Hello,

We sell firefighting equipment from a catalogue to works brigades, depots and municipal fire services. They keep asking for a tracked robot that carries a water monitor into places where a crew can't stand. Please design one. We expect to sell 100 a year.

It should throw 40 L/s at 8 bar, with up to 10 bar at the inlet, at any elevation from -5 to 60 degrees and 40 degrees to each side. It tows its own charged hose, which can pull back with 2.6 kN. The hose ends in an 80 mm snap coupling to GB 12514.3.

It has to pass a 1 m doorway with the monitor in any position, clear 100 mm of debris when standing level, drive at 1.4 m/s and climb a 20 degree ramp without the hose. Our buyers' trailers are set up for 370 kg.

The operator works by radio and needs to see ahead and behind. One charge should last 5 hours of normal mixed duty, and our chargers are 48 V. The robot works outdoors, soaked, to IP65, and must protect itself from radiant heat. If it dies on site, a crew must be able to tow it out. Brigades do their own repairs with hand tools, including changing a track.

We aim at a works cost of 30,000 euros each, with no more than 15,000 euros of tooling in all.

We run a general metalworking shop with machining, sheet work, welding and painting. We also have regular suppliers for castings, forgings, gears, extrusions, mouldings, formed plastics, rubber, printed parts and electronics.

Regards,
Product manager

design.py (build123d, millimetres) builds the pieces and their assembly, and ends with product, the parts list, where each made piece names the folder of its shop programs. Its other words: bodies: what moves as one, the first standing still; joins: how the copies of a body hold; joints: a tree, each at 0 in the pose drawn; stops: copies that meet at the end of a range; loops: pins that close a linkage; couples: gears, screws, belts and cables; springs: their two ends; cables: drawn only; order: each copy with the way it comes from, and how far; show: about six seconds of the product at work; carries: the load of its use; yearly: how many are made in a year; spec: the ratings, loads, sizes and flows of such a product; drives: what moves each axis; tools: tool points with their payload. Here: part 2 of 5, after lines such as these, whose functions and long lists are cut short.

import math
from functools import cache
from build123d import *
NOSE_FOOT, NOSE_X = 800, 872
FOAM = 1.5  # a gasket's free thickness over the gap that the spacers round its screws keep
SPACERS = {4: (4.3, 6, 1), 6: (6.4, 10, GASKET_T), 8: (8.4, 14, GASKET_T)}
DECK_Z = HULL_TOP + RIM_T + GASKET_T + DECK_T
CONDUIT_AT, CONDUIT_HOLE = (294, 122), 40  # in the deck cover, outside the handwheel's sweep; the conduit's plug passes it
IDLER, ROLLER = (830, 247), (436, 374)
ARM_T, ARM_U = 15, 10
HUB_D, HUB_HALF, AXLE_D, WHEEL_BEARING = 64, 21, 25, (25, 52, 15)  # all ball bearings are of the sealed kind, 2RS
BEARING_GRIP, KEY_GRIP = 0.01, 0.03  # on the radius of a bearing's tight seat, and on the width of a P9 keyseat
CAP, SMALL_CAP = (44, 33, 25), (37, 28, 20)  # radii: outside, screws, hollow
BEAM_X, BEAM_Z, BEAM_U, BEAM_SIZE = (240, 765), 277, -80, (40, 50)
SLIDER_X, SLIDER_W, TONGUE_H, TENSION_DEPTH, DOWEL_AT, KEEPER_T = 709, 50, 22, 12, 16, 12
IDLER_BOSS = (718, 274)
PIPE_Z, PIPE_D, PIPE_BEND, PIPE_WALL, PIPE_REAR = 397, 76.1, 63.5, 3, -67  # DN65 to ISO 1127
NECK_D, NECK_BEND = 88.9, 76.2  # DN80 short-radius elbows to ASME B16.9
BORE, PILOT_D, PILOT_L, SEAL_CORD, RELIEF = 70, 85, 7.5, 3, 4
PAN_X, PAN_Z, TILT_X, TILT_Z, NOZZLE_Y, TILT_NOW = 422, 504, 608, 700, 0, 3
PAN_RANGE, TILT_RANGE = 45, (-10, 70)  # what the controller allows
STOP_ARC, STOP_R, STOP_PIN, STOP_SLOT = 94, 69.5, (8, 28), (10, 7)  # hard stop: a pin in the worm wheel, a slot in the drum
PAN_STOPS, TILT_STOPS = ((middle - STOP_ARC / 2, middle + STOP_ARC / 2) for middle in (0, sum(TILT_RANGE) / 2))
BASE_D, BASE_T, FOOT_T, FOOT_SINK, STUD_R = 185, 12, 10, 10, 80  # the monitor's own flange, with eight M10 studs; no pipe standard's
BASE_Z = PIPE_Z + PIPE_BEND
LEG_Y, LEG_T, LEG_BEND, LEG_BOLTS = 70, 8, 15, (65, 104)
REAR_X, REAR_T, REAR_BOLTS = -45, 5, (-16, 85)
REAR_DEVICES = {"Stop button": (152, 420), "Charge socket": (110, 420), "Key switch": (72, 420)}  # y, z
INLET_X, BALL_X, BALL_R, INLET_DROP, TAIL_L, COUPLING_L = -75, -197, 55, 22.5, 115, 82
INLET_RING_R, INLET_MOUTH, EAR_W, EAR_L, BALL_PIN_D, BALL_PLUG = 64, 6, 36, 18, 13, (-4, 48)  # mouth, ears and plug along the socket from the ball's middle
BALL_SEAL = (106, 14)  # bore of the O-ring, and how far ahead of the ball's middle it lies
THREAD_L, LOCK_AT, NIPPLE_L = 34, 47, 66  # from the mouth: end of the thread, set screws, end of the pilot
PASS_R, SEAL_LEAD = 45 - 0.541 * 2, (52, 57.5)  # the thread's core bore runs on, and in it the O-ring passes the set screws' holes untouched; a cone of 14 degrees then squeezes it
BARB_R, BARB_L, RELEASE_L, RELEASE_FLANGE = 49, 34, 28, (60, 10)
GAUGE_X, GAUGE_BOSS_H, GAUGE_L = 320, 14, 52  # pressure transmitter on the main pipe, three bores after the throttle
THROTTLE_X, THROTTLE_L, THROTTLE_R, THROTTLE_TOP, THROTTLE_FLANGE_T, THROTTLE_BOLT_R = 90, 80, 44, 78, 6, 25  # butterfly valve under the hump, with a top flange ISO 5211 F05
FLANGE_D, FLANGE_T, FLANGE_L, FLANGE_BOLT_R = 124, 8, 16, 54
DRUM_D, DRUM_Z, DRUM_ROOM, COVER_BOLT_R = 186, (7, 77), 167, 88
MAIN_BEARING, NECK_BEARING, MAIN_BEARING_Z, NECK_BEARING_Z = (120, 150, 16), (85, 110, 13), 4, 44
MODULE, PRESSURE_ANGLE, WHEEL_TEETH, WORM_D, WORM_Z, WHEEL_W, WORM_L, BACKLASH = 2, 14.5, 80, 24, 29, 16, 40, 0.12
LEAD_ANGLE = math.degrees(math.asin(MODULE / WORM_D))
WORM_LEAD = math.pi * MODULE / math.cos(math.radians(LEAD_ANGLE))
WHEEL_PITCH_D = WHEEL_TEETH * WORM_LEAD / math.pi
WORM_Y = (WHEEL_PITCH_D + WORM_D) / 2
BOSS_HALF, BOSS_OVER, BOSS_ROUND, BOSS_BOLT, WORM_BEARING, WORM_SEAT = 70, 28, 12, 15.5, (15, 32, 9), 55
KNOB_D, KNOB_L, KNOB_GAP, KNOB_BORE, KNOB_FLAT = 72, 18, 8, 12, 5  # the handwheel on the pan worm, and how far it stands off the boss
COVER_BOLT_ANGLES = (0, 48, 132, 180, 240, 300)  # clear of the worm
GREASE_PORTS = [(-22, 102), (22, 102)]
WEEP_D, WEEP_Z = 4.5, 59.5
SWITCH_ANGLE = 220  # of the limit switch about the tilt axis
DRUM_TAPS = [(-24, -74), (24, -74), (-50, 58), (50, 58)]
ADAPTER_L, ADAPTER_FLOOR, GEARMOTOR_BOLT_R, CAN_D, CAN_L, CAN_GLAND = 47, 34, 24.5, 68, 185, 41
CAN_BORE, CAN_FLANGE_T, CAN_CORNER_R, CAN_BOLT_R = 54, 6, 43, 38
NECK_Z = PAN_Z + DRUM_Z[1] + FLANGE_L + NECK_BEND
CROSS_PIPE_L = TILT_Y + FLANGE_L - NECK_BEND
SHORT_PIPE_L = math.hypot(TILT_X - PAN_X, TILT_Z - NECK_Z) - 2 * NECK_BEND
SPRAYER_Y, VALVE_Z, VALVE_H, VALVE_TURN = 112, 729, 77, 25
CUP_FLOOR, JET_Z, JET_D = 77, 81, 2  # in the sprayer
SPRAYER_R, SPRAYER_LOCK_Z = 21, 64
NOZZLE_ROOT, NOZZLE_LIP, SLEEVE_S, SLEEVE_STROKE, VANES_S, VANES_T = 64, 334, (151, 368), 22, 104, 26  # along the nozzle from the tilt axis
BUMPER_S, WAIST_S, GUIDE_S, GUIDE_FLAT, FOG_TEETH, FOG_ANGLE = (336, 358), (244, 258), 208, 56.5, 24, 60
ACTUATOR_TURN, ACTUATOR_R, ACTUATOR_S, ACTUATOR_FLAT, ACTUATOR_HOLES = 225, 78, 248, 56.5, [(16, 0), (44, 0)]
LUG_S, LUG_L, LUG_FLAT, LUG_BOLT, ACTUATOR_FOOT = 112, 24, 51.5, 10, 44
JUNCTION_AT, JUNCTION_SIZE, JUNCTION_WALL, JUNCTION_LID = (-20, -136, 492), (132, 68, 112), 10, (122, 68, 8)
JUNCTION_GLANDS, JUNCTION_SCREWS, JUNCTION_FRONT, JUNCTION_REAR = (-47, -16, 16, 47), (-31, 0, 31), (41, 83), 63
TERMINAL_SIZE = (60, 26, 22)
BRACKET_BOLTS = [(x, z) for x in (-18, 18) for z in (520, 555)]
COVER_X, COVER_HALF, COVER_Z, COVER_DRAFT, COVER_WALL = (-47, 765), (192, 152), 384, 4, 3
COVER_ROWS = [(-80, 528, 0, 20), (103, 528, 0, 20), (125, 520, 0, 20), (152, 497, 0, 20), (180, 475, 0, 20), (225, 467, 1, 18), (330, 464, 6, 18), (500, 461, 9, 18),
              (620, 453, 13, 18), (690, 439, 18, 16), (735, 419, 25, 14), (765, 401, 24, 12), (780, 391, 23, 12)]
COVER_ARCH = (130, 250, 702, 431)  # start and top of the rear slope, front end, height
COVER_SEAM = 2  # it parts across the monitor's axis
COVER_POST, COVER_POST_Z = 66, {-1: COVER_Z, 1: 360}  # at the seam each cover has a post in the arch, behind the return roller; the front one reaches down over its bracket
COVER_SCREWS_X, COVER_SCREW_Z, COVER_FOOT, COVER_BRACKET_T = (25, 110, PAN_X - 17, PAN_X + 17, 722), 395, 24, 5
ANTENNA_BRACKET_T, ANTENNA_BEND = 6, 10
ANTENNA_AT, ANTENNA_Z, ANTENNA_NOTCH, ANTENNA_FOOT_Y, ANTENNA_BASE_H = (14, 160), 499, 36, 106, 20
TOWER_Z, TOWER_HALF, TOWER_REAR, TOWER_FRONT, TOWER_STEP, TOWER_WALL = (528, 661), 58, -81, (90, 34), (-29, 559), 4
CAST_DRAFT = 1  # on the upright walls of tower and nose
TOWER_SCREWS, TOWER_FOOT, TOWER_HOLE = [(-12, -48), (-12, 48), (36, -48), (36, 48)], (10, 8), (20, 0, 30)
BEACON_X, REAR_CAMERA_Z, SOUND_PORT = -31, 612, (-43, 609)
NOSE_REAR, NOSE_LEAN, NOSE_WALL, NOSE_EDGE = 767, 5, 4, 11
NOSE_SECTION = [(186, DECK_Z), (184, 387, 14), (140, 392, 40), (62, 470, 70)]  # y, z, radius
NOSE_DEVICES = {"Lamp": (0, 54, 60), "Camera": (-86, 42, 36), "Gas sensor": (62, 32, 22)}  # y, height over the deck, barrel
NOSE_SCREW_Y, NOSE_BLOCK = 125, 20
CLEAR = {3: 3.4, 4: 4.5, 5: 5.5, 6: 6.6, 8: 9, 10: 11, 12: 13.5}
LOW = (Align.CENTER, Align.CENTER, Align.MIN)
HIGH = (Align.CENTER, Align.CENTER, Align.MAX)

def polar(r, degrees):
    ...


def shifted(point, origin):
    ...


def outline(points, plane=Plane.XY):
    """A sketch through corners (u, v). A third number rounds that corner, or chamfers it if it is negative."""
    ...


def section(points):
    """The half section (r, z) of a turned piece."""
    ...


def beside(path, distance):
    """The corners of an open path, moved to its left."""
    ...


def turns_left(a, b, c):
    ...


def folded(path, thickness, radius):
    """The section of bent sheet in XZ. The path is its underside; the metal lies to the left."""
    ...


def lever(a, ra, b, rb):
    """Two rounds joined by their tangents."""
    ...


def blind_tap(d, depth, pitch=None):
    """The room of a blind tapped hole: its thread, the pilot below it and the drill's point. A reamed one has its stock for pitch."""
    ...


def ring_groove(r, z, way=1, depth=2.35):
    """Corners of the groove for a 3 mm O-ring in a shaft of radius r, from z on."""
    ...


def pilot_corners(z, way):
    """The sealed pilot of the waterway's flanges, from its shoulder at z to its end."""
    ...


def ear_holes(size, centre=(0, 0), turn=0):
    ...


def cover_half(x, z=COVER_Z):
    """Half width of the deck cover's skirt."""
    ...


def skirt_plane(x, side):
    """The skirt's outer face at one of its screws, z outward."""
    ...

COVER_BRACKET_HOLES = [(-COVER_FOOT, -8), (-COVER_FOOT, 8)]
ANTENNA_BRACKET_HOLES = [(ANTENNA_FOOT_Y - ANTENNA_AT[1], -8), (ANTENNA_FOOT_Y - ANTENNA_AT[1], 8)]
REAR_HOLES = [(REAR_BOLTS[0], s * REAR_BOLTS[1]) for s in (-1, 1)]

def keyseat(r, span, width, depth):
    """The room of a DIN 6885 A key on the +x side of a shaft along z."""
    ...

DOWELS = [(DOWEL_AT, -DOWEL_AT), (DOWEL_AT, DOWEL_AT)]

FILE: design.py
def make_idler_arm():
    boss, axle = (shifted(p, (SLIDER_X, BEAM_Z)) for p in (IDLER_BOSS, IDLER))
    with BuildPart() as arm:
        extrude(lever(boss, CAP[0] + 1, axle, 41), ARM_T)
        Hole(CLEAR[12] / 2)
        with Locations(*DOWELS):
            Hole(5.05)
        with Locations(axle):
            Hole(HUB_D / 2)
        with Locations(boss), PolarLocations(CAP[1], 4, 45):
            Hole(2.5)
    return arm.part


# ================================================================ main pipe and inlet
def tube(d, wall, length):
    with BuildPart() as pipe:
        Cylinder(d / 2, length, align=LOW)
        Hole(d / 2 - wall)
    return pipe.part


def make_main_pipe():
    """z rearward from the elbow; x to the right."""
    with BuildPart() as pipe:
        add(tube(PIPE_D, PIPE_WALL, PAN_X - PIPE_BEND - THROTTLE_X - THROTTLE_L / 2))
        with Locations(Plane((PIPE_D / 2, 0, PAN_X - PIPE_BEND - GAUGE_X), z_dir=(1, 0, 0))):
            Hole(10, 10)
    return pipe.part


def make_inlet_pipe():
    """From the throttle back to the nipple."""
    return tube(PIPE_D, PIPE_WALL, THROTTLE_X - THROTTLE_L / 2 - PIPE_REAR - 6)


def make_gauge_boss():
    """Port M14 x 1.5 to ISO 9974."""
    with BuildPart() as boss:
        revolve(section([(7, -4), (9.9, -4, -0.5), (9.9, 0), (12, 0), (12, GAUGE_BOSS_H, -0.5), (7, GAUGE_BOSS_H)]), Axis.Z)
    return boss.part


def make_base_flange():
    seat = PILOT_D / 2 + 0.1  # room for what the welds draw it in
    with BuildPart() as flange:
        revolve(section([(BORE / 2, 0), (BASE_D / 2, 0, -0.5), (BASE_D / 2, BASE_T, -0.5), (seat, BASE_T, -1), (seat, BASE_T - PILOT_L - 0.5), (BORE / 2, BASE_T - PILOT_L - 0.5)]), Axis.Z)
        with PolarLocations(STUD_R, 8, 22.5):
            Hole(5)
    return flange.part


LEG_PATH = [(0, BASE_Z - DECK_Z), (0, 0), (LEG_BOLTS[1] - LEG_Y + 18, 0)]


def make_pedestal_leg():
    """x outward from its inner face, y along the robot."""
    height, half = LEG_PATH[0][1], LEG_BOLTS[0] + 15
    with BuildPart() as leg:
        extrude(folded(LEG_PATH, LEG_T, LEG_BEND), half, both=True)
        extrude(outline([(-half, 0), (half, 0), (half, 32), (22, height), (-22, height), (-half, 32)], Plane.YZ), 100, both=True, mode=Mode.INTERSECT)
        with Locations((LEG_BOLTS[1] - LEG_Y, 0)), GridLocations(0, 2 * LEG_BOLTS[0], 1, 2):
            Hole(CLEAR[8] / 2)
    return leg.part


REAR_PATH = [(0, COVER_ROWS[0][1] - COVER_WALL - 1 - DECK_Z), (0, 0), (REAR_BOLTS[0] - REAR_X + 12, 0)]


def make_rear_plate():
    """Closes the hump and carries the pipe; its origin is on the deck under the pipe."""
    height, gap = REAR_PATH[0][1], COVER_WALL + 4  # room for the tapering cover to be drawn back over it
    low, high = cover_half(REAR_X, COVER_Z) - gap, cover_half(REAR_X, DECK_Z + height) - gap
    half = [(low, 0), (low, COVER_Z - DECK_Z), (high, height, COVER_ROWS[0][3] - COVER_WALL)]
    with BuildPart() as plate:
        extrude(folded(REAR_PATH, REAR_T, REAR_T), low, both=True)
        extrude(outline(half + [(-p[0], *p[1:]) for p in half[::-1]], Plane.YZ), 100, both=True, mode=Mode.INTERSECT)
        with BuildSketch(Plane.YZ):
            with Locations((0, PIPE_Z - DECK_Z)):
                Circle(PIPE_D / 2 + 0.04)
            with Locations((0, 0)):
                Rectangle(PIPE_D + 0.08, PIPE_Z - DECK_Z, align=(Align.CENTER, Align.MIN))
            with Locations(*[(y, z - DECK_Z) for y, z in REAR_DEVICES.values()]):
                Circle(11.25)
        extrude(amount=100, both=True, mode=Mode.SUBTRACT)
        with Locations(*[(x - REAR_X, y) for x, y in REAR_HOLES]):
            Hole(CLEAR[8] / 2)
    return plate.part


def male_end():
    """Corners of a screwed end, from its mouth's plane inward: thread M90 x 2, the groove that the set screws bite in, and the sealed pilot."""
    land = PILOT_D / 2 - 0.03
    return [(43.4, 0), (43.4, RELIEF), (45, RELIEF), (45, THREAD_L, -1.2), (land, THREAD_L), (land, LOCK_AT - 4.5), (LOCK_R, LOCK_AT - 4.5), (LOCK_R, LOCK_AT + 4.5), (land, LOCK_AT + 4.5),
            *pilot_corners(NIPPLE_L - PILOT_L, 1)[1:]]


def female_end(play):
    """Corners of the bore that takes it; play: what is left in front of the pilot's end."""
    floor = NIPPLE_L + play
    return [(45, 0), (45, THREAD_L + 0.5 - RELIEF), (45.4, THREAD_L + 0.5 - RELIEF), (45.4, THREAD_L + 0.5), (PASS_R, THREAD_L + 0.5), (PASS_R, SEAL_LEAD[0]), (PILOT_D / 2, SEAL_LEAD[1]),
            (PILOT_D / 2, floor), (BORE / 2, floor)]


def backward(corners, z):
    return [(p[0], z - p[1], *p[2:]) for p in corners]


def radially(r, z, degrees):
    """A plane on a round piece's side, z outward and x along its axis."""
    return Plane((*polar(r, degrees), z), x_dir=(0, 0, 1), z_dir=(*polar(1, degrees), 0))


LOCK_R, LOCK_ANGLES = PILOT_D / 2 - 1, (0, 120, 240)
BALL_S, SEAT_R, EAR_FACE = INLET_X - BALL_X, BALL_R + 0.2, INLET_RING_R - 1.2
STOP_CONE = 2  # past the ball's middle, where the mouth flares to stop the ball's neck
BALL_NECK_R = SEAT_R * math.cos(math.radians(INLET_DROP)) - STOP_CONE * math.sin(math.radians(INLET_DROP))
INLET_TAIL = Pos(0, 0, BALL_S) * Rot(0, INLET_DROP, 0)


def make_inlet_nipple():
    """z runs rearward from the face that the socket stops on. It is welded on at the turn which brings the ball's pins level."""
    collar = INLET_X - PIPE_REAR
    with BuildPart() as nipple:
        revolve(section([(BORE / 2, collar - 6), (PIPE_D / 2, collar - 6), (PIPE_D / 2, collar, 1), (48, collar, -1), (48, 0, -0.5), *male_end()]), Axis.Z)
    return nipple.part


def make_inlet_socket():
    """Seat of the ball, with an ear for each of its pins; z runs rearward, x down."""
    mouth, end, seal = BALL_S + INLET_MOUTH, BALL_S + EAR_L, BALL_S - BALL_SEAL[1]
    flare, groove = SEAT_R + (INLET_MOUTH - STOP_CONE) * math.tan(math.radians(INLET_DROP)), BALL_SEAL[0] / 2 + SEAL_CORD - 0.2
    with BuildPart() as socket:
        with BuildSketch(Plane.XZ):
            add(outline([*female_end(0.5)[::-1], (51, 0, -1), (51, 40), (55, 40, -2), (55, 94), (INLET_RING_R, 98, 2), (INLET_RING_R, end, -1), (flare, end), (flare, mouth), (SEAT_R, BALL_S + STOP_CONE),
                         (SEAT_R, BALL_S), (BORE / 2, BALL_S)]))
            with Locations((0, BALL_S)):
                Circle(SEAT_R, mode=Mode.SUBTRACT)
            with Locations((0, seal)):
                Rectangle(2 * groove, 4, mode=Mode.SUBTRACT)
        revolve(axis=Axis.Z)
        with Locations(*[(s * (EAR_W / 2 + INLET_RING_R), 0, mouth) for s in (-1, 1)]):
            Box(2 * INLET_RING_R, 2 * INLET_RING_R, EAR_L, align=LOW, mode=Mode.SUBTRACT)
        with Locations(*[radially(INLET_RING_R, BALL_S, a) for a in (90, 270)]):
            CounterBoreHole(8, 12, INLET_RING_R - EAR_FACE, 14)
        with Locations(radially(INLET_RING_R, BALL_S + BALL_PLUG[0], BALL_PLUG[1])):
            CounterBoreHole(4, 9, INLET_RING_R - EAR_FACE, 14)
        with Locations(*[radially(55, LOCK_AT, a) for a in LOCK_ANGLES]):
            Hole(4, 16)
    return socket.part


def make_inlet_ball():
    """It swings up and down with the hose, and hangs on its stop; z runs rearward from its middle."""
    with BuildPart() as ball:
        with BuildSketch(Plane.XZ):
            Circle(BALL_R)
            add(outline([(BORE / 2, -40), (BALL_R + 1, -40), (BALL_R + 1, 40), (BORE / 2, 40)]), mode=Mode.INTERSECT)
            add(outline([(BORE / 2, 0), (BALL_NECK_R, 0), (BALL_NECK_R, 44), (57, 44, -1), (57, 58, -1), (55, 58), (55, TAIL_L, 4), *backward(female_end(0), TAIL_L)]))
        revolve(axis=Axis.Z)
        with Locations(*[radially(BALL_R, 0, a) for a in (90, 270)]):
            Hole(BALL_PIN_D / 2, 12)
        with Locations(*[radially(55, TAIL_L - LOCK_AT, a) for a in LOCK_ANGLES]):
            Hole(4, 16)
    return ball.part


def make_ball_pin():
    """Thread M16 x 1.5. The two pins carry the water's thrust and the hose's pull."""
    inside = SEAT_R + 0.2 - EAR_FACE
    with BuildPart() as pin:
        revolve(section([(0, inside - 11), (BALL_PIN_D / 2 - 0.05, inside - 11, -0.6), (BALL_PIN_D / 2 - 0.05, inside), (8, inside, -0.9), (8, -2.3), (7, -2.3), (7, 0), (11.5, 0), (11.5, 5, -1), (0, 5)]), Axis.Z)
        with Locations((0, 0, 5)):
            Box(30, 3, 2.5, align=HIGH, mode=Mode.SUBTRACT)
    return pin.part


RELEASE_TRAVEL, COUPLING_NECK_R = COUPLING_L - BARB_L - RELEASE_L, 44.9


def make_hose_coupling():
    """Male half of a snap coupling to GB 12514.3 for 80 mm hose. The claws of the hose's half drop in behind its barb."""
    barb = COUPLING_L - BARB_L
    with BuildPart() as coupling:
        revolve(section([*backward(male_end(), 0)[::-1], (COUPLING_NECK_R, 0), (COUPLING_NECK_R, barb), (BARB_R, barb, -0.3), (BARB_R, COUPLING_L, 3), (38, COUPLING_L, -1), (38, 32), (BORE / 2, 12)]), Axis.Z)
    return coupling.part


def make_release_ring():
    """The claws push it back as the hose snaps on; pushed forward by hand, its nose lifts them over the barb."""
    bore, (flange, thickness) = 45.2, RELEASE_FLANGE
    with BuildPart() as ring:
        revolve(section([(bore, 0, -0.5), (flange, 0, 3), (flange, thickness, 3), (BARB_R, thickness, 1), (BARB_R, RELEASE_L - 6), (bore + 1.2, RELEASE_L), (bore, RELEASE_L)]), Axis.Z)
    return ring.part


# ================================================================ swivel, the same for pan and tilt; z runs with the water from the spigot's face
def make_monitor_foot():
    height = PAN_Z - BASE_Z - BASE_T
    with BuildPart() as foot:
        revolve(section([*pilot_corners(0, -1)[::-1], (BASE_D / 2, 0, -0.5), (BASE_D / 2, FOOT_T, -1), (FLANGE_D / 2, FOOT_T, 2), (FLANGE_D / 2, height, -0.5), *pilot_corners(height, 1)]), Axis.Z)
        with PolarLocations(STUD_R, 8, 22.5):
            Hole(CLEAR[10] / 2)
        with Locations(Plane((0, 0, 0), x_dir=(1, 0, 0), z_dir=(0, 0, -1))), PolarLocations(FLANGE_BOLT_R, 8, 22.5):
            CounterBoreHole(CLEAR[6] / 2, 5.5, FOOT_SINK)
    return foot.part


WHEEL_SEAT = (MAIN_BEARING_Z + MAIN_BEARING[2], MAIN_BEARING_Z + MAIN_BEARING[2] + WHEEL_W + 2)
SPIGOT_L, SPIGOT_SEAL_Z, SEAL_LAND_R = DRUM_Z[1] - PILOT_L - 0.3, 63.5, PILOT_D / 2 - 0.15  # the land stays clear of the bore when recoil tips the drum


def make_spigot():
    main, neck = MAIN_BEARING[0] / 2 + BEARING_GRIP, NECK_BEARING[0] / 2 + BEARING_GRIP
    with BuildPart() as spigot:
        revolve(section([(PILOT_D / 2, 0, -1), (main, 0, -1), (main, WHEEL_SEAT[1]), (65, WHEEL_SEAT[1]), (65, NECK_BEARING_Z - 2, -0.5), (46, NECK_BEARING_Z - 2), (46, NECK_BEARING_Z), (neck, NECK_BEARING_Z),
                         (neck, NECK_BEARING_Z + NECK_BEARING[2]), (SEAL_LAND_R, NECK_BEARING_Z + NECK_BEARING[2] + 1), *ring_groove(SEAL_LAND_R, SPIGOT_SEAL_Z), (SEAL_LAND_R, SPIGOT_L, -0.5),
                         (BORE / 2, SPIGOT_L), (BORE / 2, PILOT_L + 0.5), (PILOT_D / 2, PILOT_L + 0.5)]), Axis.Z)
        add(keyseat(MAIN_BEARING[0] / 2, (WORM_Z - 8, WORM_Z + 8), 8 - KEY_GRIP, 4), mode=Mode.SUBTRACT)
        with Locations(Plane((0, 0, 0), x_dir=(1, 0, 0), z_dir=(0, 0, -1))), PolarLocations(FLANGE_BOLT_R, 8, 22.5):
            add(blind_tap(6, 11), mode=Mode.SUBTRACT)
    return spigot.part


def tooth_sketch(z, turn):
    """The worm wheel's transverse section: involute teeth."""
    pitch_r = WHEEL_PITCH_D / 2
    pressure = math.atan(math.tan(math.radians(PRESSURE_ANGLE)) / math.cos(math.radians(LEAD_ANGLE)))
    involute = lambda r: math.tan(a := math.acos(pitch_r * math.cos(pressure) / r)) - a
    half = lambda r: math.degrees((WORM_LEAD / 2 - BACKLASH) / WHEEL_PITCH_D + involute(pitch_r) - involute(r))
    radii, step = (pitch_r - 1.25 * MODULE, pitch_r, pitch_r + MODULE), 360 / WHEEL_TEETH
    with BuildSketch(Plane.XY.offset(z)) as sketch:
        with BuildLine():
            for k in range(WHEEL_TEETH):
                middle = turn + k * step
                rising, falling = ([polar(r, middle + s * half(r)) for r in radii] for s in (-1, 1))
                ThreePointArc(*rising)
                Line(rising[-1], falling[-1])
                ThreePointArc(*falling[::-1])
                Line(falling[0], polar(radii[0], middle + step - half(radii[0])))
        make_face()
    return sketch.sketch


WHEEL_BORE_R, WHEEL_HUB_R = MAIN_BEARING[0] / 2 - 0.02, 64.5
STOP_MIDDLE = -90  # of the drum's slot, away from the worm
STOP_HOLES = {"pan": polar(STOP_R, STOP_MIDDLE), "tilt": polar(STOP_R, STOP_MIDDLE + sum(TILT_STOPS) / 2 - TILT_NOW)}
STOP_HOLE_D = STOP_PIN[0] + 0.1  # the pin is set in retaining compound


def make_worm_wheel():
    """Bronze, under a hardened worm in grease; its origin is the middle of the teeth. At this pressure angle two teeth always bear (contact ratio 2.4):
    new, with 710 MPa at the 40 N m that seal and nozzle ask and 1040 at the peak of 125; bedded in 0.05 deep and 4 wide, with 290 and 510."""
    # Hobbed straight across and run in under load on the bench, so that the worm beds its own hollow, in place of a hobbed throat
    twist, bore = math.degrees(WHEEL_W * math.tan(math.radians(LEAD_ANGLE)) / WHEEL_PITCH_D), WHEEL_BORE_R
    with BuildPart() as wheel:
        add(Solid.extrude_linear_with_rotation(tooth_sketch(-WHEEL_W / 2, -twist).face(), (0, 0, -WHEEL_W / 2), (0, 0, WHEEL_W), 2 * twist))
        Cylinder(WHEEL_HUB_R, WHEEL_W + 2)
        revolve(section([(0, -10), (bore + 1.5, -10), (bore, -8.5), (bore, 8.5), (bore + 1.5, 10), (0, 10)]), Axis.Z, mode=Mode.SUBTRACT)
        Box(63.3, 8, 2 * WHEEL_W, align=(Align.MIN, Align.CENTER, Align.CENTER), mode=Mode.SUBTRACT)
        with Locations(*STOP_HOLES.values()):
            Hole(STOP_HOLE_D / 2)
    return wheel.part


WORM_END, WORM_ROOT_R, JOURNAL_R = 75, WORM_D / 2 - 1.25 * MODULE, WORM_BEARING[0] / 2 + BEARING_GRIP / 2
WORM_BLANK = [(0, -WORM_SEAT - 10), (JOURNAL_R, -WORM_SEAT - 10, -0.5), (JOURNAL_R, -WORM_SEAT), (WORM_ROOT_R - 0.2, -WORM_SEAT, -0.3), (WORM_ROOT_R - 0.2, -WORM_L / 2), (WORM_D / 2 + MODULE, -WORM_L / 2),
              (WORM_D / 2 + MODULE, WORM_L / 2), (WORM_ROOT_R - 0.2, WORM_L / 2), (WORM_ROOT_R - 0.2, WORM_SEAT, -0.3), (JOURNAL_R, WORM_SEAT), (JOURNAL_R, WORM_END, -0.5), (0, WORM_END)]
WORM_GROOVE_ROOT = WORM_LEAD / 2 - 2.5 * MODULE * math.tan(math.radians(PRESSURE_ANGLE))
KNOB_END, KNOB_SEAL_Z, KNOB_RING = BOSS_HALF + KNOB_GAP + KNOB_L, BOSS_HALF + 3, (9, 1.5)  # from the worm's middle; bore and cord of the O-ring
KNOB_SHAFT_R, KNOB_GROOVE_R = KNOB_BORE / 2 - 0.02, KNOB_BORE / 2 + 0.05 - 0.82 * KNOB_RING[1]
PAN_WORM_BLANK = [(0, -KNOB_END), (KNOB_SHAFT_R, -KNOB_END, -0.8), (KNOB_SHAFT_R, -KNOB_SEAL_Z - 1), (KNOB_GROOVE_R, -KNOB_SEAL_Z - 1), (KNOB_GROOVE_R, 1 - KNOB_SEAL_Z), (KNOB_SHAFT_R, 1 - KNOB_SEAL_Z),
                  (KNOB_SHAFT_R, -WORM_SEAT - 10), *WORM_BLANK[1:]]


def threaded_worm(blank):
    """Single start, right hand, its flanks hardened and polished, its journals ground; at z = 0 a groove faces +x."""
    top, turns = WORM_D / 2 + MODULE + 0.5, 4
    flare = (top - WORM_ROOT_R) * math.tan(math.radians(PRESSURE_ANGLE))
    groove = section([(WORM_ROOT_R, -WORM_GROOVE_ROOT / 2), (top, -WORM_GROOVE_ROOT / 2 - flare), (top, WORM_GROOVE_ROOT / 2 + flare), (WORM_ROOT_R, WORM_GROOVE_ROOT / 2)])
    one_turn = Solid.sweep(groove.face(), Wire([Edge.make_helix(WORM_LEAD, WORM_LEAD, WORM_D / 2)]), is_frenet=True)
    with BuildPart() as worm:
        revolve(section(blank), Axis.Z)
        for k in range(-turns, turns):
            with Locations((0, 0, k * WORM_LEAD)):
                add(one_turn, mode=Mode.SUBTRACT)
        with Locations((0, 0, WORM_END)):
            Box(20, 5, 8, align=HIGH, mode=Mode.SUBTRACT)
    return worm.part


def make_worm():
    return threaded_worm(WORM_BLANK)


def make_pan_worm():
    """Its tail carries the handwheel, on a flat."""
    with BuildPart() as worm:
        add(threaded_worm(PAN_WORM_BLANK))
        with Locations((0, KNOB_FLAT, -KNOB_END)):
            Box(20, 5, KNOB_L - 3, align=(Align.CENTER, Align.MIN, Align.MIN), mode=Mode.SUBTRACT)
    return worm.part


def boss_end(way):
    """An end face of the worm boss, z outward along the worm."""
    return Plane((way * BOSS_HALF, WORM_Y, WORM_Z), x_dir=(0, -1, 0), z_dir=(way, 0, 0))


BOSS_TOP = 2 * WORM_Z - DRUM_Z[0] + 2
COVER_BOLTS = [polar(COVER_BOLT_R, angle) for angle in COVER_BOLT_ANGLES]
LIMIT_MAGNETS = [polar(COVER_BOLT_R, SWITCH_ANGLE - end) for end in TILT_RANGE]


GEAR_ROOF = NECK_BEARING_Z - 1

def make_swivel_housing():
    """What passes the O-ring falls into a gallery over the neck bearing, and leaves by the weep hole."""
    low, high = DRUM_Z
    seat, seat_top, edge = NECK_BEARING[1] / 2 + 0.02, NECK_BEARING_Z + NECK_BEARING[2], WORM_Y + BOSS_OVER
    bore, gallery = PILOT_D / 2 + 0.05, 2 * WEEP_Z - seat_top
    stop_arc = STOP_ARC - math.degrees((STOP_SLOT[0] - STOP_PIN[0]) / STOP_R)
    with BuildPart() as housing:
        with Locations((0, 0, low)):
            Cylinder(DRUM_D / 2, high - low, align=LOW)
        with BuildSketch(Plane.XY.offset(low)) as plan:
            Circle(DRUM_D / 2)
            Rectangle(2 * BOSS_HALF, WORM_Y, align=(Align.CENTER, Align.MIN))
            fillet([v for v in plan.vertices() if abs(abs(v.X) - BOSS_HALF) < 0.01 and v.Y < WORM_Y - 1], 8.5)
        extrude(amount=BOSS_TOP - low)
        extrude(outline([(WORM_Y, low), (edge, low, BOSS_ROUND), (edge, BOSS_TOP, BOSS_ROUND), (WORM_Y, BOSS_TOP)], Plane.YZ), BOSS_HALF, both=True)
        revolve(section([(0, low), (DRUM_ROOM / 2 + 0.5, low), (DRUM_ROOM / 2, low + 0.5), (DRUM_ROOM / 2, GEAR_ROOF), (seat + 0.8, GEAR_ROOF), (seat, GEAR_ROOF + 0.8), (seat, seat_top), (50, seat_top), (50, gallery),
                         (bore + 0.9, gallery), (bore, gallery + 2), (bore, high - 2), (bore + 0.9, high), (0, high)]), Axis.Z, mode=Mode.SUBTRACT)
        with BuildSketch(Plane.XY.offset(GEAR_ROOF)):
            with BuildLine(mode=Mode.PRIVATE) as way:
                CenterArc((0, 0), STOP_R, STOP_MIDDLE - stop_arc / 2, stop_arc)
            SlotArc(way.edge(), STOP_SLOT[0])
        extrude(amount=STOP_SLOT[1], mode=Mode.SUBTRACT)
        with Locations(radially(DRUM_D / 2, WEEP_Z, STOP_MIDDLE)):
            Hole(WEEP_D / 2, DRUM_D / 2 - 48)
        with Locations(Plane((0, edge, WORM_Z), z_dir=(0, 1, 0))):
            Hole(3, BOSS_OVER - 12)
        with Locations(boss_end(1)):
            Hole(WORM_BEARING[1] / 2)
        with Locations(boss_end(1), boss_end(-1)), GridLocations(2 * BOSS_BOLT, 2 * BOSS_BOLT, 2, 2):
            add(blind_tap(4, 9), mode=Mode.SUBTRACT)
        with Locations((0, 0, high)):
            with PolarLocations(FLANGE_BOLT_R, 8, 22.5):
                add(blind_tap(6, 9.5), mode=Mode.SUBTRACT)
            with Locations(*DRUM_TAPS):
                add(blind_tap(6, 14), mode=Mode.SUBTRACT)
        with Locations((0, 0, BOSS_TOP)), Locations(*GREASE_PORTS):
            Hole(4, BOSS_TOP - WORM_Z - 4)
        with Locations(*[Plane((x, y, low), z_dir=(0, 0, -1)) for x, y in COVER_BOLTS]):
            add(blind_tap(5, 10.5), mode=Mode.SUBTRACT)
    return housing.part


def make_swivel_cover():
    seat, pilot = MAIN_BEARING[1] / 2 - BEARING_GRIP, DRUM_ROOM / 2 - 0.03
    with BuildPart() as cover:
        revolve(section([(FLANGE_D / 2 + 0.5, 0.5), (DRUM_D / 2, 0.5, -0.5), (DRUM_D / 2, DRUM_Z[0]), (pilot, DRUM_Z[0]), (pilot, 16, -0.8), (seat, 16, -0.8), (seat, MAIN_BEARING_Z), (71, MAIN_BEARING_Z),
                         (71, MAIN_BEARING_Z - 1), (FLANGE_D / 2 + 0.5, MAIN_BEARING_Z - 1)]), Axis.Z)
        with Locations(*COVER_BOLTS):
            Hole(CLEAR[5] / 2)
        with Locations(*LIMIT_MAGNETS):
            Hole(3.05)
    return cover.part


BEARING_STOP = BOSS_HALF - WORM_SEAT - WORM_BEARING[2] - 0.1


def make_worm_cap():
    with BuildPart() as cap:
        revolve(section([(0, -2), (13.5, -2), (13.5, -BEARING_STOP), (15.97, -BEARING_STOP, -0.5), (15.97, 0), (27, 0, -0.5), (27, 7, -1), (0, 7)]), Axis.Z)
        with GridLocations(2 * BOSS_BOLT, 2 * BOSS_BOLT, 2, 2):
            Hole(CLEAR[4] / 2)
    return cap.part


def make_open_worm_cap():
    """The pan worm's O-ring runs in its bore."""
    with BuildPart() as cap:
        add(make_worm_cap())
        revolve(section([(0, -2), (KNOB_BORE / 2 + 0.85, -2), (KNOB_BORE / 2 + 0.05, 0), (KNOB_BORE / 2 + 0.05, 7), (0, 7)]), Axis.Z, mode=Mode.SUBTRACT)
    return cap.part


ADAPTER_GRIP, CAN_SEAL_Z, CAN_GLAND_R = 27, -4, CAN_D / 2 - 2.3


def make_motor_adapter():
    with BuildPart() as adapter:
        revolve(section([(13.5, -BEARING_STOP), (15.97, -BEARING_STOP, -0.5), (15.97, 0), (27, 0, -0.5), (27, 26), (CAN_CORNER_R, 26), (CAN_CORNER_R, ADAPTER_L), (31.05, ADAPTER_L, -0.8),
                         (31.05, ADAPTER_FLOOR), (13.5, ADAPTER_FLOOR, -0.5)]), Axis.Z)
        Box(CAN_D + 2, CAN_D + 2, 4 * ADAPTER_L, mode=Mode.INTERSECT)
        with Locations((0, 0, ADAPTER_FLOOR)):
            with GridLocations(2 * BOSS_BOLT, 2 * BOSS_BOLT, 2, 2):
                CounterBoreHole(CLEAR[4] / 2, 4, ADAPTER_FLOOR - ADAPTER_GRIP)
            with PolarLocations(GEARMOTOR_BOLT_R, 4):
                add(blind_tap(3, 8), mode=Mode.SUBTRACT)
        with Locations((0, 0, ADAPTER_L)), PolarLocations(CAN_BOLT_R, 4, 45):
            add(blind_tap(4, 11.5), mode=Mode.SUBTRACT)
    return adapter.part


def make_motor_can():
    """z from the adapter's mouth. It slides on without turning, once its lead is plugged into the motor's tail."""
    pilot, groove = 31, [(31, CAN_SEAL_Z - 1), (29.85, CAN_SEAL_Z - 1), (29.85, CAN_SEAL_Z + 1), (31, CAN_SEAL_Z + 1)]
    with BuildPart() as can:
        revolve(section([(28, -9.5), (pilot, -9.5, -1), *groove, (pilot, 0), (CAN_CORNER_R, 0), (CAN_CORNER_R, CAN_FLANGE_T), (32.5, CAN_FLANGE_T), (32.5, 17), (CAN_D / 2, 17, -0.7), (CAN_D / 2, 57), (CAN_D / 2 - 0.6, 57),
                         (CAN_D / 2 - 0.6, 59), (CAN_D / 2, 59), (CAN_D / 2, CAN_L, 3), (0, CAN_L), (0, CAN_L - 8), (CAN_BORE / 2, CAN_L - 8), (CAN_BORE / 2, 1), (28, 0)]), Axis.Z)
        Box(CAN_D + 2, CAN_D + 2, 4 * CAN_L, mode=Mode.INTERSECT)
        with PolarLocations(CAN_BOLT_R, 4, 45):
            Hole(CLEAR[4] / 2)
        with Locations(Plane((CAN_D / 2, 0, CAN_GLAND), z_dir=(1, 0, 0))):
            CounterBoreHole(8, 12, CAN_D / 2 - CAN_GLAND_R, 14)
    return can.part


# ================================================================ gooseneck, sprayer and nozzle
def make_neck_flange():
    with BuildPart() as flange:
        revolve(section([*pilot_corners(0, -1)[::-1], (FLANGE_D / 2, 0, -0.5), (FLANGE_D / 2, FLANGE_T, -0.5), (NECK_D / 2, FLANGE_T, 1), (NECK_D / 2, FLANGE_L), (NECK_D / 2 - PIPE_WALL, FLANGE_L), (BORE / 2, 0)]), Axis.Z)
        with PolarLocations(FLANGE_BOLT_R, 8, 22.5):
            Hole(CLEAR[6] / 2)
    return flange.part


def make_cross_pipe():
    with BuildPart() as pipe:
        add(tube(NECK_D, PIPE_WALL, CROSS_PIPE_L))
        with Locations(Plane((NECK_D / 2, 0, SPRAYER_Y - NECK_BEND), z_dir=(1, 0, 0))):
            Hole(10, 10)
    return pipe.part


def make_short_pipe():
    return tube(NECK_D, PIPE_WALL, SHORT_PIPE_L)


G_HALF = 20.955  # major diameter of G1/2
SPRAYER_BOSS_H = VALVE_Z - NECK_Z - NECK_D / 2


def make_sprayer_boss():
    with BuildPart() as boss:
        revolve(section([(6.5, -4), (9.9, -4, -0.5), (9.9, 0), (14, 0), (14, SPRAYER_BOSS_H, -1), (9, SPRAYER_BOSS_H), (9, SPRAYER_BOSS_H + 3), (G_HALF / 2, SPRAYER_BOSS_H + 3), (G_HALF / 2, SPRAYER_BOSS_H + 13, -1.2),
                         (6.5, SPRAYER_BOSS_H + 13)]), Axis.Z)
    return boss.part


def make_sprayer():
    """Water curtain head: its cup spreads the cap's jets into an umbrella over the robot. Threads G1/2 and M14."""
    with BuildPart() as sprayer:
        revolve(section([(6, -13), (G_HALF / 2, -13, -1.2), (G_HALF / 2, -3), (9, -3), (9, 0), (14, 0, -0.5), (14, 28), (17, 32), (17, 41), (SPRAYER_R, 41, -1.5), (SPRAYER_R, 76), (19.5, 76), (19.5, 79),
                         (SPRAYER_R, 79), (SPRAYER_R, 86, -1), (19, 86), (10, CUP_FLOOR), (7, CUP_FLOOR), (7, CUP_FLOOR - 22), (6, CUP_FLOOR - 22)]), Axis.Z)
        with Locations(radially(SPRAYER_R, SPRAYER_LOCK_Z, 270)):
            Hole(4, SPRAYER_R - 4)
    return sprayer.part


def make_sprayer_cap():
    """Thread M14; its six jets pass 0.5 L/s."""
    with BuildPart() as cap:
        revolve(section([(3.5, CUP_FLOOR - 18), (7, CUP_FLOOR - 18, -1.2), (7, CUP_FLOOR - 3), (5.6, CUP_FLOOR - 3), (5.6, CUP_FLOOR), (9, CUP_FLOOR), (9, 84), (15, 90), (15, 95), (19, 95, -0.5), (19, 103), (6, 118, 3),
                         (0, 118), (0, JET_Z + 5), (3.5, JET_Z + 3.7)]), Axis.Z)
        with Locations(*[Plane((*polar(9, a), JET_Z), z_dir=(*polar(1, a), 0)) for a in range(0, 360, 60)]):
            Hole(JET_D / 2, 7)
    return cap.part


OUTLET_SEAL_S = VANES_S - 6


def make_outlet_ring():
    """z along the nozzle; thread M98 x 2."""
    with BuildPart() as ring:
        revolve(section([(NECK_D / 2 - PIPE_WALL, NECK_BEND), (NECK_D / 2, NECK_BEND), (NECK_D / 2, NECK_BEND + 4), (49, NECK_BEND + 4, -1.2), (49, VANES_S - 11, -1.2), (45.97, VANES_S - 11), *ring_groove(45.97, OUTLET_SEAL_S),
                         (45.97, VANES_S, -0.6), (36, VANES_S), (36, VANES_S - 3)]), Axis.Z)
    return ring.part


SLEEVE_SEAL_S, SLIDE_R = 262, 44.88  # with room for the hard anodising of both faces


def make_nozzle_body():
    """x is its top."""
    step = SLEEVE_S[0] - SLEEVE_STROKE - 5
    with BuildPart() as body:
        revolve(section([(50, NOZZLE_ROOT, -0.5), (54, NOZZLE_ROOT, -1), (54, step, -1.5), (51, step), (51, SLEEVE_S[0] + 3, -0.5), (SLIDE_R, SLEEVE_S[0] + 3), *ring_groove(SLIDE_R, SLEEVE_SEAL_S, depth=2.55), (SLIDE_R, NOZZLE_LIP, -1),
                         (36, NOZZLE_LIP, -4), (36, VANES_S + VANES_T), (40.2, VANES_S + VANES_T), (40.2, VANES_S), (46, VANES_S), (46, VANES_S - 8, -0.8), (49.4, VANES_S - 8), (49.4, VANES_S - 8 - RELIEF), (49, VANES_S - 8 - RELIEF),
                         (49, NECK_BEND + 2), (50, NECK_BEND + 2)]), Axis.Z)
        add(keyseat(45, (GUIDE_S - SLEEVE_STROKE - 3, GUIDE_S + 3), 6.1, 4), mode=Mode.SUBTRACT)
        with Locations(radially(LUG_FLAT, LUG_S, ACTUATOR_TURN)):
            Box(LUG_L + 0.2, 40, 10, align=LOW, mode=Mode.SUBTRACT)
            with GridLocations(0, 2 * LUG_BOLT, 1, 2):
                add(blind_tap(5, 7), mode=Mode.SUBTRACT)
    return body.part


def make_sleeve():
    """Forward, its bore turns the sheet from the baffle into a jet; drawn back, its cone spreads it as fog."""
    rear, tip = SLEEVE_S
    throat = tip - 6 - 10 / math.tan(math.radians(FOG_ANGLE))
    skirt = rear + 3 + SLEEVE_STROKE + 1
    with BuildPart() as sleeve:
        revolve(section([(51.2, rear, -0.5), (58, rear, -2), (58, WAIST_S[0]), (56, WAIST_S[0] + 2), (56, WAIST_S[1] - 2), (58, WAIST_S[1]), (58, 315), (62, 315, -1), (62, BUMPER_S[0] - 3), (65, BUMPER_S[0] - 3), (65, BUMPER_S[0]),
                         (62, BUMPER_S[0]), (62, tip, -1), (55, tip), (55, tip - 6), (45, throat), (45, skirt, -1.5), (51.2, skirt)]), Axis.Z)
        with Locations((0, 0, tip)), PolarLocations(58, FOG_TEETH):
            Box(14, 6, 6, align=HIGH, mode=Mode.SUBTRACT)
        with Locations(Plane((58, 0, GUIDE_S), z_dir=(1, 0, 0))):
            CounterBoreHole(5, 12, 58 - GUIDE_FLAT, 16)
        with Locations(radially(ACTUATOR_FLAT, ACTUATOR_S, ACTUATOR_TURN)):
            with Locations((30, 0)):
                Box(ACTUATOR_FOOT + 0.2, 40, 10, align=LOW, mode=Mode.SUBTRACT)
            with Locations(*ACTUATOR_HOLES):
                add(blind_tap(5, 7), mode=Mode.SUBTRACT)
    return sleeve.part


def make_bumper():
    with BuildPart() as bumper:
        revolve(section([(62.05, BUMPER_S[0], -1), (76, BUMPER_S[0], 7), (76, BUMPER_S[1], 7), (62.05, BUMPER_S[1], -1)]), Axis.Z)
    return bumper.part


def make_guide_screw():
    """Its pin runs in the body's slot: it stops the sleeve at both ends and keeps it from turning."""
    with BuildPart() as screw:
        revolve(section([(0, -14.5), (3, -14.5, -0.4), (3, -10.5), (5, -10.5, -0.8), (5, -2.5), (3.9, -2.5), (3.9, 0), (11, 0, -0.5), (11, 13, -1), (0, 13)]), Axis.Z)
        with Locations((0, 0, 13)):
            Box(30, 2, 3, align=HIGH, mode=Mode.SUBTRACT)
    return screw.part


def make_vanes():
    with BuildPart() as vanes:
        with BuildSketch() as star:
            Circle(12)
            with PolarLocations(20, 3):
                Rectangle(44, 6)
            Circle(40, mode=Mode.INTERSECT)
            fillet([v for v in star.vertices() if math.hypot(v.X, v.Y) < 13], 6.5)
        extrude(amount=VANES_T)
        Hole(5.25)
    return vanes.part


def make_baffle_stem():
    """Thread M10 at its root; the gap to the body's lip sets 40 L/s at 0.8 MPa."""
    root, lip = VANES_S + VANES_T, NOZZLE_LIP + 4.5
    with BuildPart() as stem:
        revolve(section([(0, VANES_S - 13), (5, VANES_S - 13, -1), (5, root), (9, root, -0.5), (9, lip - 4), (6, lip - 4), (6, lip + 18, -1), (0, lip + 18)]), Axis.Z)
    return stem.part


def make_baffle():
    lip = NOZZLE_LIP + 4.5
    with BuildPart() as baffle:
        revolve(section([(6.05, lip - 4, -0.3), (14, lip - 4), (30, lip), (40, lip, -0.5), (40, lip + 6, -1), (6.05, lip + 6, -0.3)]), Axis.Z)
    return baffle.part


def make_actuator_lug():
    height = ACTUATOR_R - LUG_FLAT
    with BuildPart() as lug:
        Box(LUG_L, 32, height + 7, align=LOW)
        with Locations((0, 0, height + 7)), GridLocations(0, 2 * LUG_BOLT, 1, 2):
            CounterBoreHole(CLEAR[5] / 2, 5, height + 7 - 24)
        with Locations(Plane((LUG_L / 2, 0, height), z_dir=(1, 0, 0))):
            Hole(CLEAR[6] / 2)
    return lug.part


# ================================================================ junction box
JUNCTION_PORTS = [(1, z, 16, 11, 13) for z in JUNCTION_FRONT] + [(-1, JUNCTION_REAR, 25, 19, 13)]  # end, height, thread, radius and length of the boss
JUNCTION_LID_SCREWS = [(x, s * (JUNCTION_SIZE[1] - JUNCTION_WALL) / 2) for x in JUNCTION_SCREWS for s in (-1, 1)]
JUNCTION_ROOM = (JUNCTION_SIZE[0] - 2 * JUNCTION_WALL, JUNCTION_SIZE[1] - 2 * JUNCTION_WALL, 94)


def make_junction_box():
    length, width, height = JUNCTION_SIZE
    with BuildPart() as box:
        with BuildSketch():
            Rectangle(length, width)
        extrude(amount=height)
        for end, z, thread, r, boss in JUNCTION_PORTS:
            with Locations(Plane((end * (length / 2 + boss), 0, z), z_dir=(end, 0, 0))):
                Cylinder(r, boss, align=HIGH)
                Hole(thread / 2, boss + JUNCTION_WALL + 4)
        with BuildSketch(Plane.XY.offset(height)):
            RectangleRounded(*JUNCTION_ROOM[:2], 14)
        extrude(amount=-JUNCTION_ROOM[2], mode=Mode.SUBTRACT)
        with Locations((0, 0, height)), Locations(*JUNCTION_LID_SCREWS):
            add(blind_tap(4, 9), mode=Mode.SUBTRACT)
        with Locations((0, 0, height - JUNCTION_ROOM[2])), Locations(*ear_holes(TERMINAL_SIZE)):
            add(blind_tap(4, 9), mode=Mode.SUBTRACT)
        with Locations(*[Plane((x - JUNCTION_AT[0], width / 2, z - JUNCTION_AT[2]), z_dir=(0, 1, 0)) for x, z in BRACKET_BOLTS]):
            Hole(3, JUNCTION_WALL + 8)
    return box.part


def junction_lid_sketch(hole_d):
    with BuildSketch() as sketch:
        RectangleRounded(*JUNCTION_LID[:2], 4)
        with Locations(*JUNCTION_LID_SCREWS):
            Circle(hole_d / 2, mode=Mode.SUBTRACT)
    return sketch.sketch


def make_junction_lid():
    with BuildPart() as lid:
        extrude(junction_lid_sketch(CLEAR[4]), JUNCTION_LID[2])
        with Locations(*[(x, 0) for x in JUNCTION_GLANDS]):
            Hole(8)
    return lid.part


def make_junction_gasket():
    with BuildPart() as gasket:
        with BuildSketch():
            add(junction_lid_sketch(SPACERS[4][1] + 0.2))
            RectangleRounded(JUNCTION_ROOM[0], JUNCTION_ROOM[1] - 2, 14, mode=Mode.SUBTRACT)
        extrude(amount=FOAM * SPACERS[4][2] / 2, both=True)
    return gasket.part


BRACKET_T, BRACKET_Y = 4, JUNCTION_AT[1] + JUNCTION_SIZE[1] / 2
BRACKET_TOP = PAN_Z + DRUM_Z[1]
BRACKET_PATH = [(BRACKET_T, BRACKET_BOLTS[0][1] - 12 - BRACKET_TOP), (BRACKET_T, 0), (-BRACKET_Y - FLANGE_D / 2 - 2, 0)]


def make_junction_bracket():
    """x inward from the box's back, z from the drum's top."""
    with BuildPart() as bracket:
        extrude(folded(BRACKET_PATH, BRACKET_T, BRACKET_T), 46, both=True)
        with Locations(*[(y - BRACKET_Y, x) for x, y in DRUM_TAPS[:2]]):
            Hole(CLEAR[6] / 2)
        with Locations(*[Plane((BRACKET_T, x, z - BRACKET_TOP), z_dir=(1, 0, 0)) for x, z in BRACKET_BOLTS]):
            Hole(CLEAR[6] / 2)
    return bracket.part


# ================================================================ covers
def smooth(rows, x):
    """The row at x, on curves that pass through the given rows and never overshoot them."""
    rates = [[(v - u) / (b[0] - a[0]) for u, v in zip(a, b)] for a, b in zip(rows, rows[1:])]
    slopes = [rates[0], *([2 * p * q / (p + q) if p * q > 0 else 0 for p, q in zip(a, b)] for a, b in zip(rates, rates[1:])), rates[-1]]
    k = max(0, min(sum(row[0] <= x for row in rows) - 1, len(rows) - 2))
    h = rows[k + 1][0] - rows[k][0]
    t = (x - rows[k][0]) / h
    return [(1 + 2 * t) * (1 - t) ** 2 * a + t * (1 - t) ** 2 * h * p + t * t * (3 - 2 * t) * b + t * t * (t - 1) * h * q for a, b, p, q in zip(rows[k], rows[k + 1], slopes[k], slopes[k + 1])]


def cover_points(x):
    """Points and outward normals of half the deck cover's section: the skirt's foot, the shoulder, the crown."""
    _, top, crown, r = smooth(COVER_ROWS, x)
    normal = lambda degrees: Vector(0, *polar(1, degrees))
    centre = Vector(x, cover_half(x, top - r) - r / math.cos(math.radians(COVER_DRAFT)), top - r)
    points = [(Vector(x, cover_half(x, DECK_Z), DECK_Z), normal(COVER_DRAFT))]
    points += [(centre + normal(a) * r, normal(a)) for a in (COVER_DRAFT + (90 - COVER_DRAFT) * k / 5 for k in range(6))]
    for share in (0.95, 0.87, 0.75, 0.6, 0.45, 0.3, 0.15, 0):
        slope = crown * math.pi / 2 / centre.Y * math.sin(math.pi * share)
        points.append((Vector(x, centre.Y * share, top + crown * (1 + math.cos(math.pi * share)) / 2), Vector(0, slope, 1).normalized()))
    return points


def cover_section(x, wall):
    half = [p - n * wall * math.hypot(1, (b - a).dot(n)) for (p, n), (a, _), (b, _) in zip(cover_points(x), cover_points(x - 0.5), cover_points(x + 0.5))]
    half[0] += (half[1] - half[0]) * ((DECK_Z - wall - half[0].Z) / (half[1].Z - half[0].Z))
    points = half + [Vector(p.X, -p.Y, p.Z) for p in half[-2::-1]]
    steps = [6] * 5 + [8, 12, 18] + [23] * 5
    marks = [sum((steps + steps[::-1])[:k]) for k in range(2 * len(steps) + 1)]
    top = Edge.make_spline(points[1:-1], [(points[1] - points[0]).normalized(), (points[-1] - points[-2]).normalized()], parameters=marks, scale=False)
    return Wire([Edge.make_line(points[0], points[1]), top, Edge.make_line(points[-2], points[-1]), Edge.make_line(points[-1], points[0])])


@cache
def cover_body(wall):
    """The deck cover's outside, or with its wall the room under it; both run on past the trim lines."""
    first, last, count = COVER_X[0] - 8 - wall, COVER_X[1] + 5 + wall, 60
    return Solid.make_loft([cover_section(first + (last - first) * k / count, wall) for k in range(count + 1)])


def cover_arch(end):
    """What is cut from the sides of the rear cover (-1) or of the front one (1)."""
    start, top, front, height = COVER_ARCH
    low, post, beyond = COVER_POST_Z[end] - (height - COVER_Z) / 2, PAN_X + end * COVER_POST / 2, COVER_X[1] + 20
    if end < 0:
        return outline([(start - (top - start) / 2, low), (top, height, 60), (post, height, 16), (post, low)], Plane.XZ)
    return outline([(beyond, low), (beyond, COVER_Z), (front, COVER_Z), (front, height, 16), (post, height, 16), (post, low)], Plane.XZ)


COVER_SPANS = {-1: (COVER_X[0], PAN_X - COVER_SEAM / 2), 1: (PAN_X + COVER_SEAM / 2, COVER_X[1])}
MONITOR_WINDOW, REAR_WINDOWS = (PAN_X, 0, BASE_D + 5), [(*CONDUIT_AT, CONDUIT_HOLE), TOWER_HOLE]


def cover_part(end, windows=()):
    start, stop = COVER_SPANS[end]
    with BuildPart() as cover:
        add(cover_body(0))
        add(cover_body(COVER_WALL), mode=Mode.SUBTRACT)
        with Locations(((start + stop) / 2, 0, COVER_POST_Z[end])):
            Box(stop - start, 500, 200, align=LOW, mode=Mode.INTERSECT)
        extrude(cover_arch(end), 250, both=True, mode=Mode.SUBTRACT)
        for x, y, d in (MONITOR_WINDOW, *windows):
            with Locations((x, y, COVER_Z)):
                Cylinder(d / 2, 200, align=LOW, mode=Mode.SUBTRACT)
        with Locations(*[skirt_plane(x, s) for x in COVER_SCREWS_X for s in (-1, 1) if start < x < stop]):
            Cylinder(3.25, 12, mode=Mode.SUBTRACT)
    return cover.part


def make_rear_cover():
    """It carries only the tower. With the whips unscrewed and the monitor's conduit unplugged, it lifts a little and draws back from under the monitor."""
    with BuildPart() as cover:
        add(cover_part(-1, REAR_WINDOWS + [(x, y, CLEAR[4]) for x, y in TOWER_SCREWS]))
        with BuildSketch(Plane.XY.offset(ANTENNA_Z)):
            with Locations(*[(ANTENNA_AT[0], s * (ANTENNA_AT[1] + ANTENNA_NOTCH / 2)) for s in (-1, 1)]):
                RectangleRounded(ANTENNA_NOTCH, 2 * ANTENNA_NOTCH, 6)
        extrude(amount=50, mode=Mode.SUBTRACT)
    return cover.part


def make_front_cover():
    """With the nose off, it slides forward from under the monitor and bares the control box."""
    return cover_part(1)


SKIRT_LEAN = math.degrees(math.asin(skirt_plane(0, 1).z_dir.Z))
BRACKET_HOLE_Z = COVER_SCREW_Z - COVER_WALL * math.sin(math.radians(SKIRT_LEAN)) - DECK_Z
COVER_BRACKET_PATH = [(-COVER_FOOT - 10, 0), (BRACKET_HOLE_Z * math.tan(math.radians(SKIRT_LEAN)), 0), (-8 * math.tan(math.radians(SKIRT_LEAN)), BRACKET_HOLE_Z + 8)]


def make_cover_bracket():
    with BuildPart() as bracket:
        extrude(folded(COVER_BRACKET_PATH, COVER_BRACKET_T, COVER_BRACKET_T), 15, both=True)
        with Locations(*COVER_BRACKET_HOLES):
            Hole(CLEAR[5] / 2)
        with Locations(Plane((0, 0, BRACKET_HOLE_Z), z_dir=(math.cos(math.radians(SKIRT_LEAN)), 0, math.sin(math.radians(SKIRT_LEAN))))):
            Hole(2.5, 8)
    return bracket.part


ANTENNA_PATH = [(ANTENNA_FOOT_Y - ANTENNA_AT[1] - 10, 0), (-26, 0), *((x, ANTENNA_Z - DECK_Z - ANTENNA_BRACKET_T) for x in (-26, 13))]


def make_antenna_bracket():
    with BuildPart() as bracket:
        extrude(folded(ANTENNA_PATH, ANTENNA_BRACKET_T, ANTENNA_BEND), 16, both=True)
        Hole(8.25)
        with Locations(*ANTENNA_BRACKET_HOLES):
            Hole(CLEAR[5] / 2, 10)
    return bracket.part


def tower_shape(wall, low, high):
    """The tower between two heights without the notch under its rear: its outside, or with its wall the room in it."""
    front = lambda z: TOWER_FRONT[0] + (TOWER_FRONT[1] - TOWER_FRONT[0]) * (z - TOWER_Z[0]) / (TOWER_Z[1] - TOWER_Z[0]) - 1.1 * wall
    inset = lambda z: wall + (z - sum(TOWER_Z) / 2) * math.tan(math.radians(CAST_DRAFT))
    half = lambda z: [(TOWER_REAR + inset(z), TOWER_HALF - inset(z), 7 - wall), (front(z), TOWER_HALF - inset(z), 42 - wall)]
    with BuildPart() as shape:
        loft([outline([(x, -y, r) for x, y, r in half(z)] + half(z)[::-1], Plane.XY.offset(z)) for z in (low, high)], ruled=True)
        fillet(shape.faces().sort_by(Axis.Z)[-1].edges(), 2.9 if wall else 4)
    return shape.part


def tower_body(wall, low):
    rear, (step_x, step_z) = TOWER_REAR - 10, (size + wall for size in TOWER_STEP)
    with BuildPart() as body:
        add(tower_shape(wall, low, TOWER_Z[1] - wall))
        extrude(outline([(rear, low - 10), (step_x, low - 10), (step_x, step_z, 27 + wall), (rear, step_z)], Plane.XZ), 100, both=True, mode=Mode.SUBTRACT)
    return body.part


def tower_casting(stock=0):
    """stock: what is milled off its foot."""
    low = TOWER_Z[0] - stock
    with BuildPart() as tower:
        add(tower_body(0, low))
        add(tower_body(TOWER_WALL, low - 1), mode=Mode.SUBTRACT)
        for x, y in TOWER_SCREWS:
            with BuildSketch(Plane.XY.offset(low)):
                with Locations((x, math.copysign((abs(y) + TOWER_HALF - 6) / 2, y))):
                    RectangleRounded(TOWER_FOOT[0], TOWER_HALF + 4 - abs(y), 1.5)
            extrude(amount=TOWER_FOOT[1] + stock)
    return tower.part


def tower_camera_face():
    lean = math.radians(CAST_DRAFT)
    return Plane((TOWER_REAR + (REAR_CAMERA_Z - sum(TOWER_Z) / 2) * math.tan(lean), 0, REAR_CAMERA_Z), x_dir=(0, 1, 0), z_dir=(-math.cos(lean), 0, math.sin(lean)))


def make_tower():
    with BuildPart() as tower:
        add(tower_casting())
        for x, y in TOWER_SCREWS:
            with Locations((x, y, TOWER_Z[0])):
                Cylinder(2, TOWER_FOOT[1], align=LOW, mode=Mode.SUBTRACT)
        with Locations((BEACON_X, 0, TOWER_Z[1])):
            Hole(11.25, 8)
        with Locations(tower_camera_face()):
            Hole(NOSE_DEVICES["Camera"][2] / 2 + 0.3, 8)
        with Locations(Plane((SOUND_PORT[0], 0, SOUND_PORT[1]), z_dir=(0, 1, 0))):
            Hole(5)
    return tower.part


NOSE_FACE = Plane((NOSE_X, 0, DECK_Z), x_dir=(0, 1, 0), z_dir=(math.cos(math.radians(NOSE_LEAN)), 0, math.sin(math.radians(NOSE_LEAN))))


NOSE_BACK = Plane((NOSE_REAR, 0, DECK_Z), x_dir=(0, 1, 0), z_dir=(-math.cos(math.radians(CAST_DRAFT)), 0, math.sin(math.radians(CAST_DRAFT))))
NOSE_SCREWS = [(s * NOSE_SCREW_Y, NOSE_BLOCK / 2) for s in (-1, 1)]


def nose_body(wall, low):
    """The nose cover's outside, or with its wall the room in it, from a height up."""
    arch = NOSE_SECTION + [(-p[0], *p[1:]) for p in NOSE_SECTION[::-1]]
    radii = [0, *(b[2] + wall * (-1 if turns_left(a, b, c) else 1) for a, b, c in zip(arch, arch[1:], arch[2:])), 0]
    corners = [(*p, r) for p, r in zip(beside(arch, wall), radii)]
    (y0, z0, _), (y1, z1, _) = corners[:2]
    foot = y0 + (y1 - y0) * (low - z0) / (z1 - z0)
    with BuildPart() as body:
        extrude(outline([(foot, low), *corners[1:-1], (-foot, low)], Plane.YZ.offset(NOSE_REAR - 10)), 150)
        for face in (NOSE_FACE, NOSE_BACK):
            split(bisect_by=face.offset(-wall), keep=Keep.BOTTOM)
        ends = body.faces().sort_by(Axis.X)
        fillet([e for face in (ends[0], ends[-1]) for e in face.edges() if e.center().Z > DECK_Z + 1], NOSE_EDGE - wall)
    return body.part


def nose_casting(stock=0):
    """stock: what is milled off its rim."""
    with BuildPart() as nose:
        add(nose_body(0, DECK_Z - stock))
        add(nose_body(NOSE_WALL, DECK_Z - stock - 1), mode=Mode.SUBTRACT)
    return nose.part


def make_nose_cover():
    with BuildPart() as nose:
        add(nose_casting())
        with Locations(NOSE_FACE):
            for y, height, barrel in NOSE_DEVICES.values():
                with Locations((y, height)):
                    Hole(barrel / 2 + 0.3, 8)
            with Locations(*NOSE_SCREWS):
                Hole(CLEAR[5] / 2, 8)
    return nose.part


def make_nose_block():
    """Its origin is on the deck under the nose cover's face; its end is sawn to that face's lean."""
    face = Plane((0, 0, 0), x_dir=NOSE_FACE.x_dir, z_dir=NOSE_FACE.z_dir).offset(-NOSE_WALL)
    with BuildPart() as block:
        Box(NOSE_BLOCK + NOSE_WALL, NOSE_BLOCK, NOSE_BLOCK, align=(Align.MAX, Align.CENTER, Align.MIN))
        split(bisect_by=face, keep=Keep.BOTTOM)
        with Locations(face), Locations((0, NOSE_BLOCK / 2)):
            Hole(2.5)
    return block.part


# ================================================================ bought: fasteners and fittings
SOCKET_HEADS = {3: (5.5, 2.5), 4: (7, 3), 5: (8.5, 4), 6: (10, 5), 8: (13, 6), 10: (16, 8), 12: (18, 10)}  # head, key
HEXAGONS = {6: (10, 4, 5.2), 8: (13, 5.3, 6.8), 10: (16, 6.4, 8.4), 12: (18, 7.5, 10.8), 20: (30, 12.5, 10)}  # flats, head, nut
BUTTON_HEADS = {4: (7.6, 2.2, 2.5), 5: (9.5, 2.75, 3), 6: (10.5, 3.3, 4)}  # head, height, key


def hexagon(flats, z=0):
    with BuildSketch(Plane.XY.offset(z)) as sketch:
        RegularPolygon(flats / 2, 6, major_radius=False)
    return sketch.sketch


def shank(d, length):
    return [(0, -length), (d / 2, -length, -0.1 * d), (d / 2, 0)]


def make_socket_screw(d, length):
    head, key = SOCKET_HEADS[d]
    with BuildPart() as screw:
        revolve(section([*shank(d, length), (head / 2, 0), (head / 2, d, -0.08 * d), (0, d)]), Axis.Z)
        extrude(hexagon(key, d), -0.55 * d, mode=Mode.SUBTRACT)
    return screw.part


def make_set_screw(d, length):
    with BuildPart() as screw:
        revolve(section([*shank(d, length), (0, 0)]), Axis.Z)
        extrude(hexagon(d / 2), -d / 2, mode=Mode.SUBTRACT)
    return screw.part
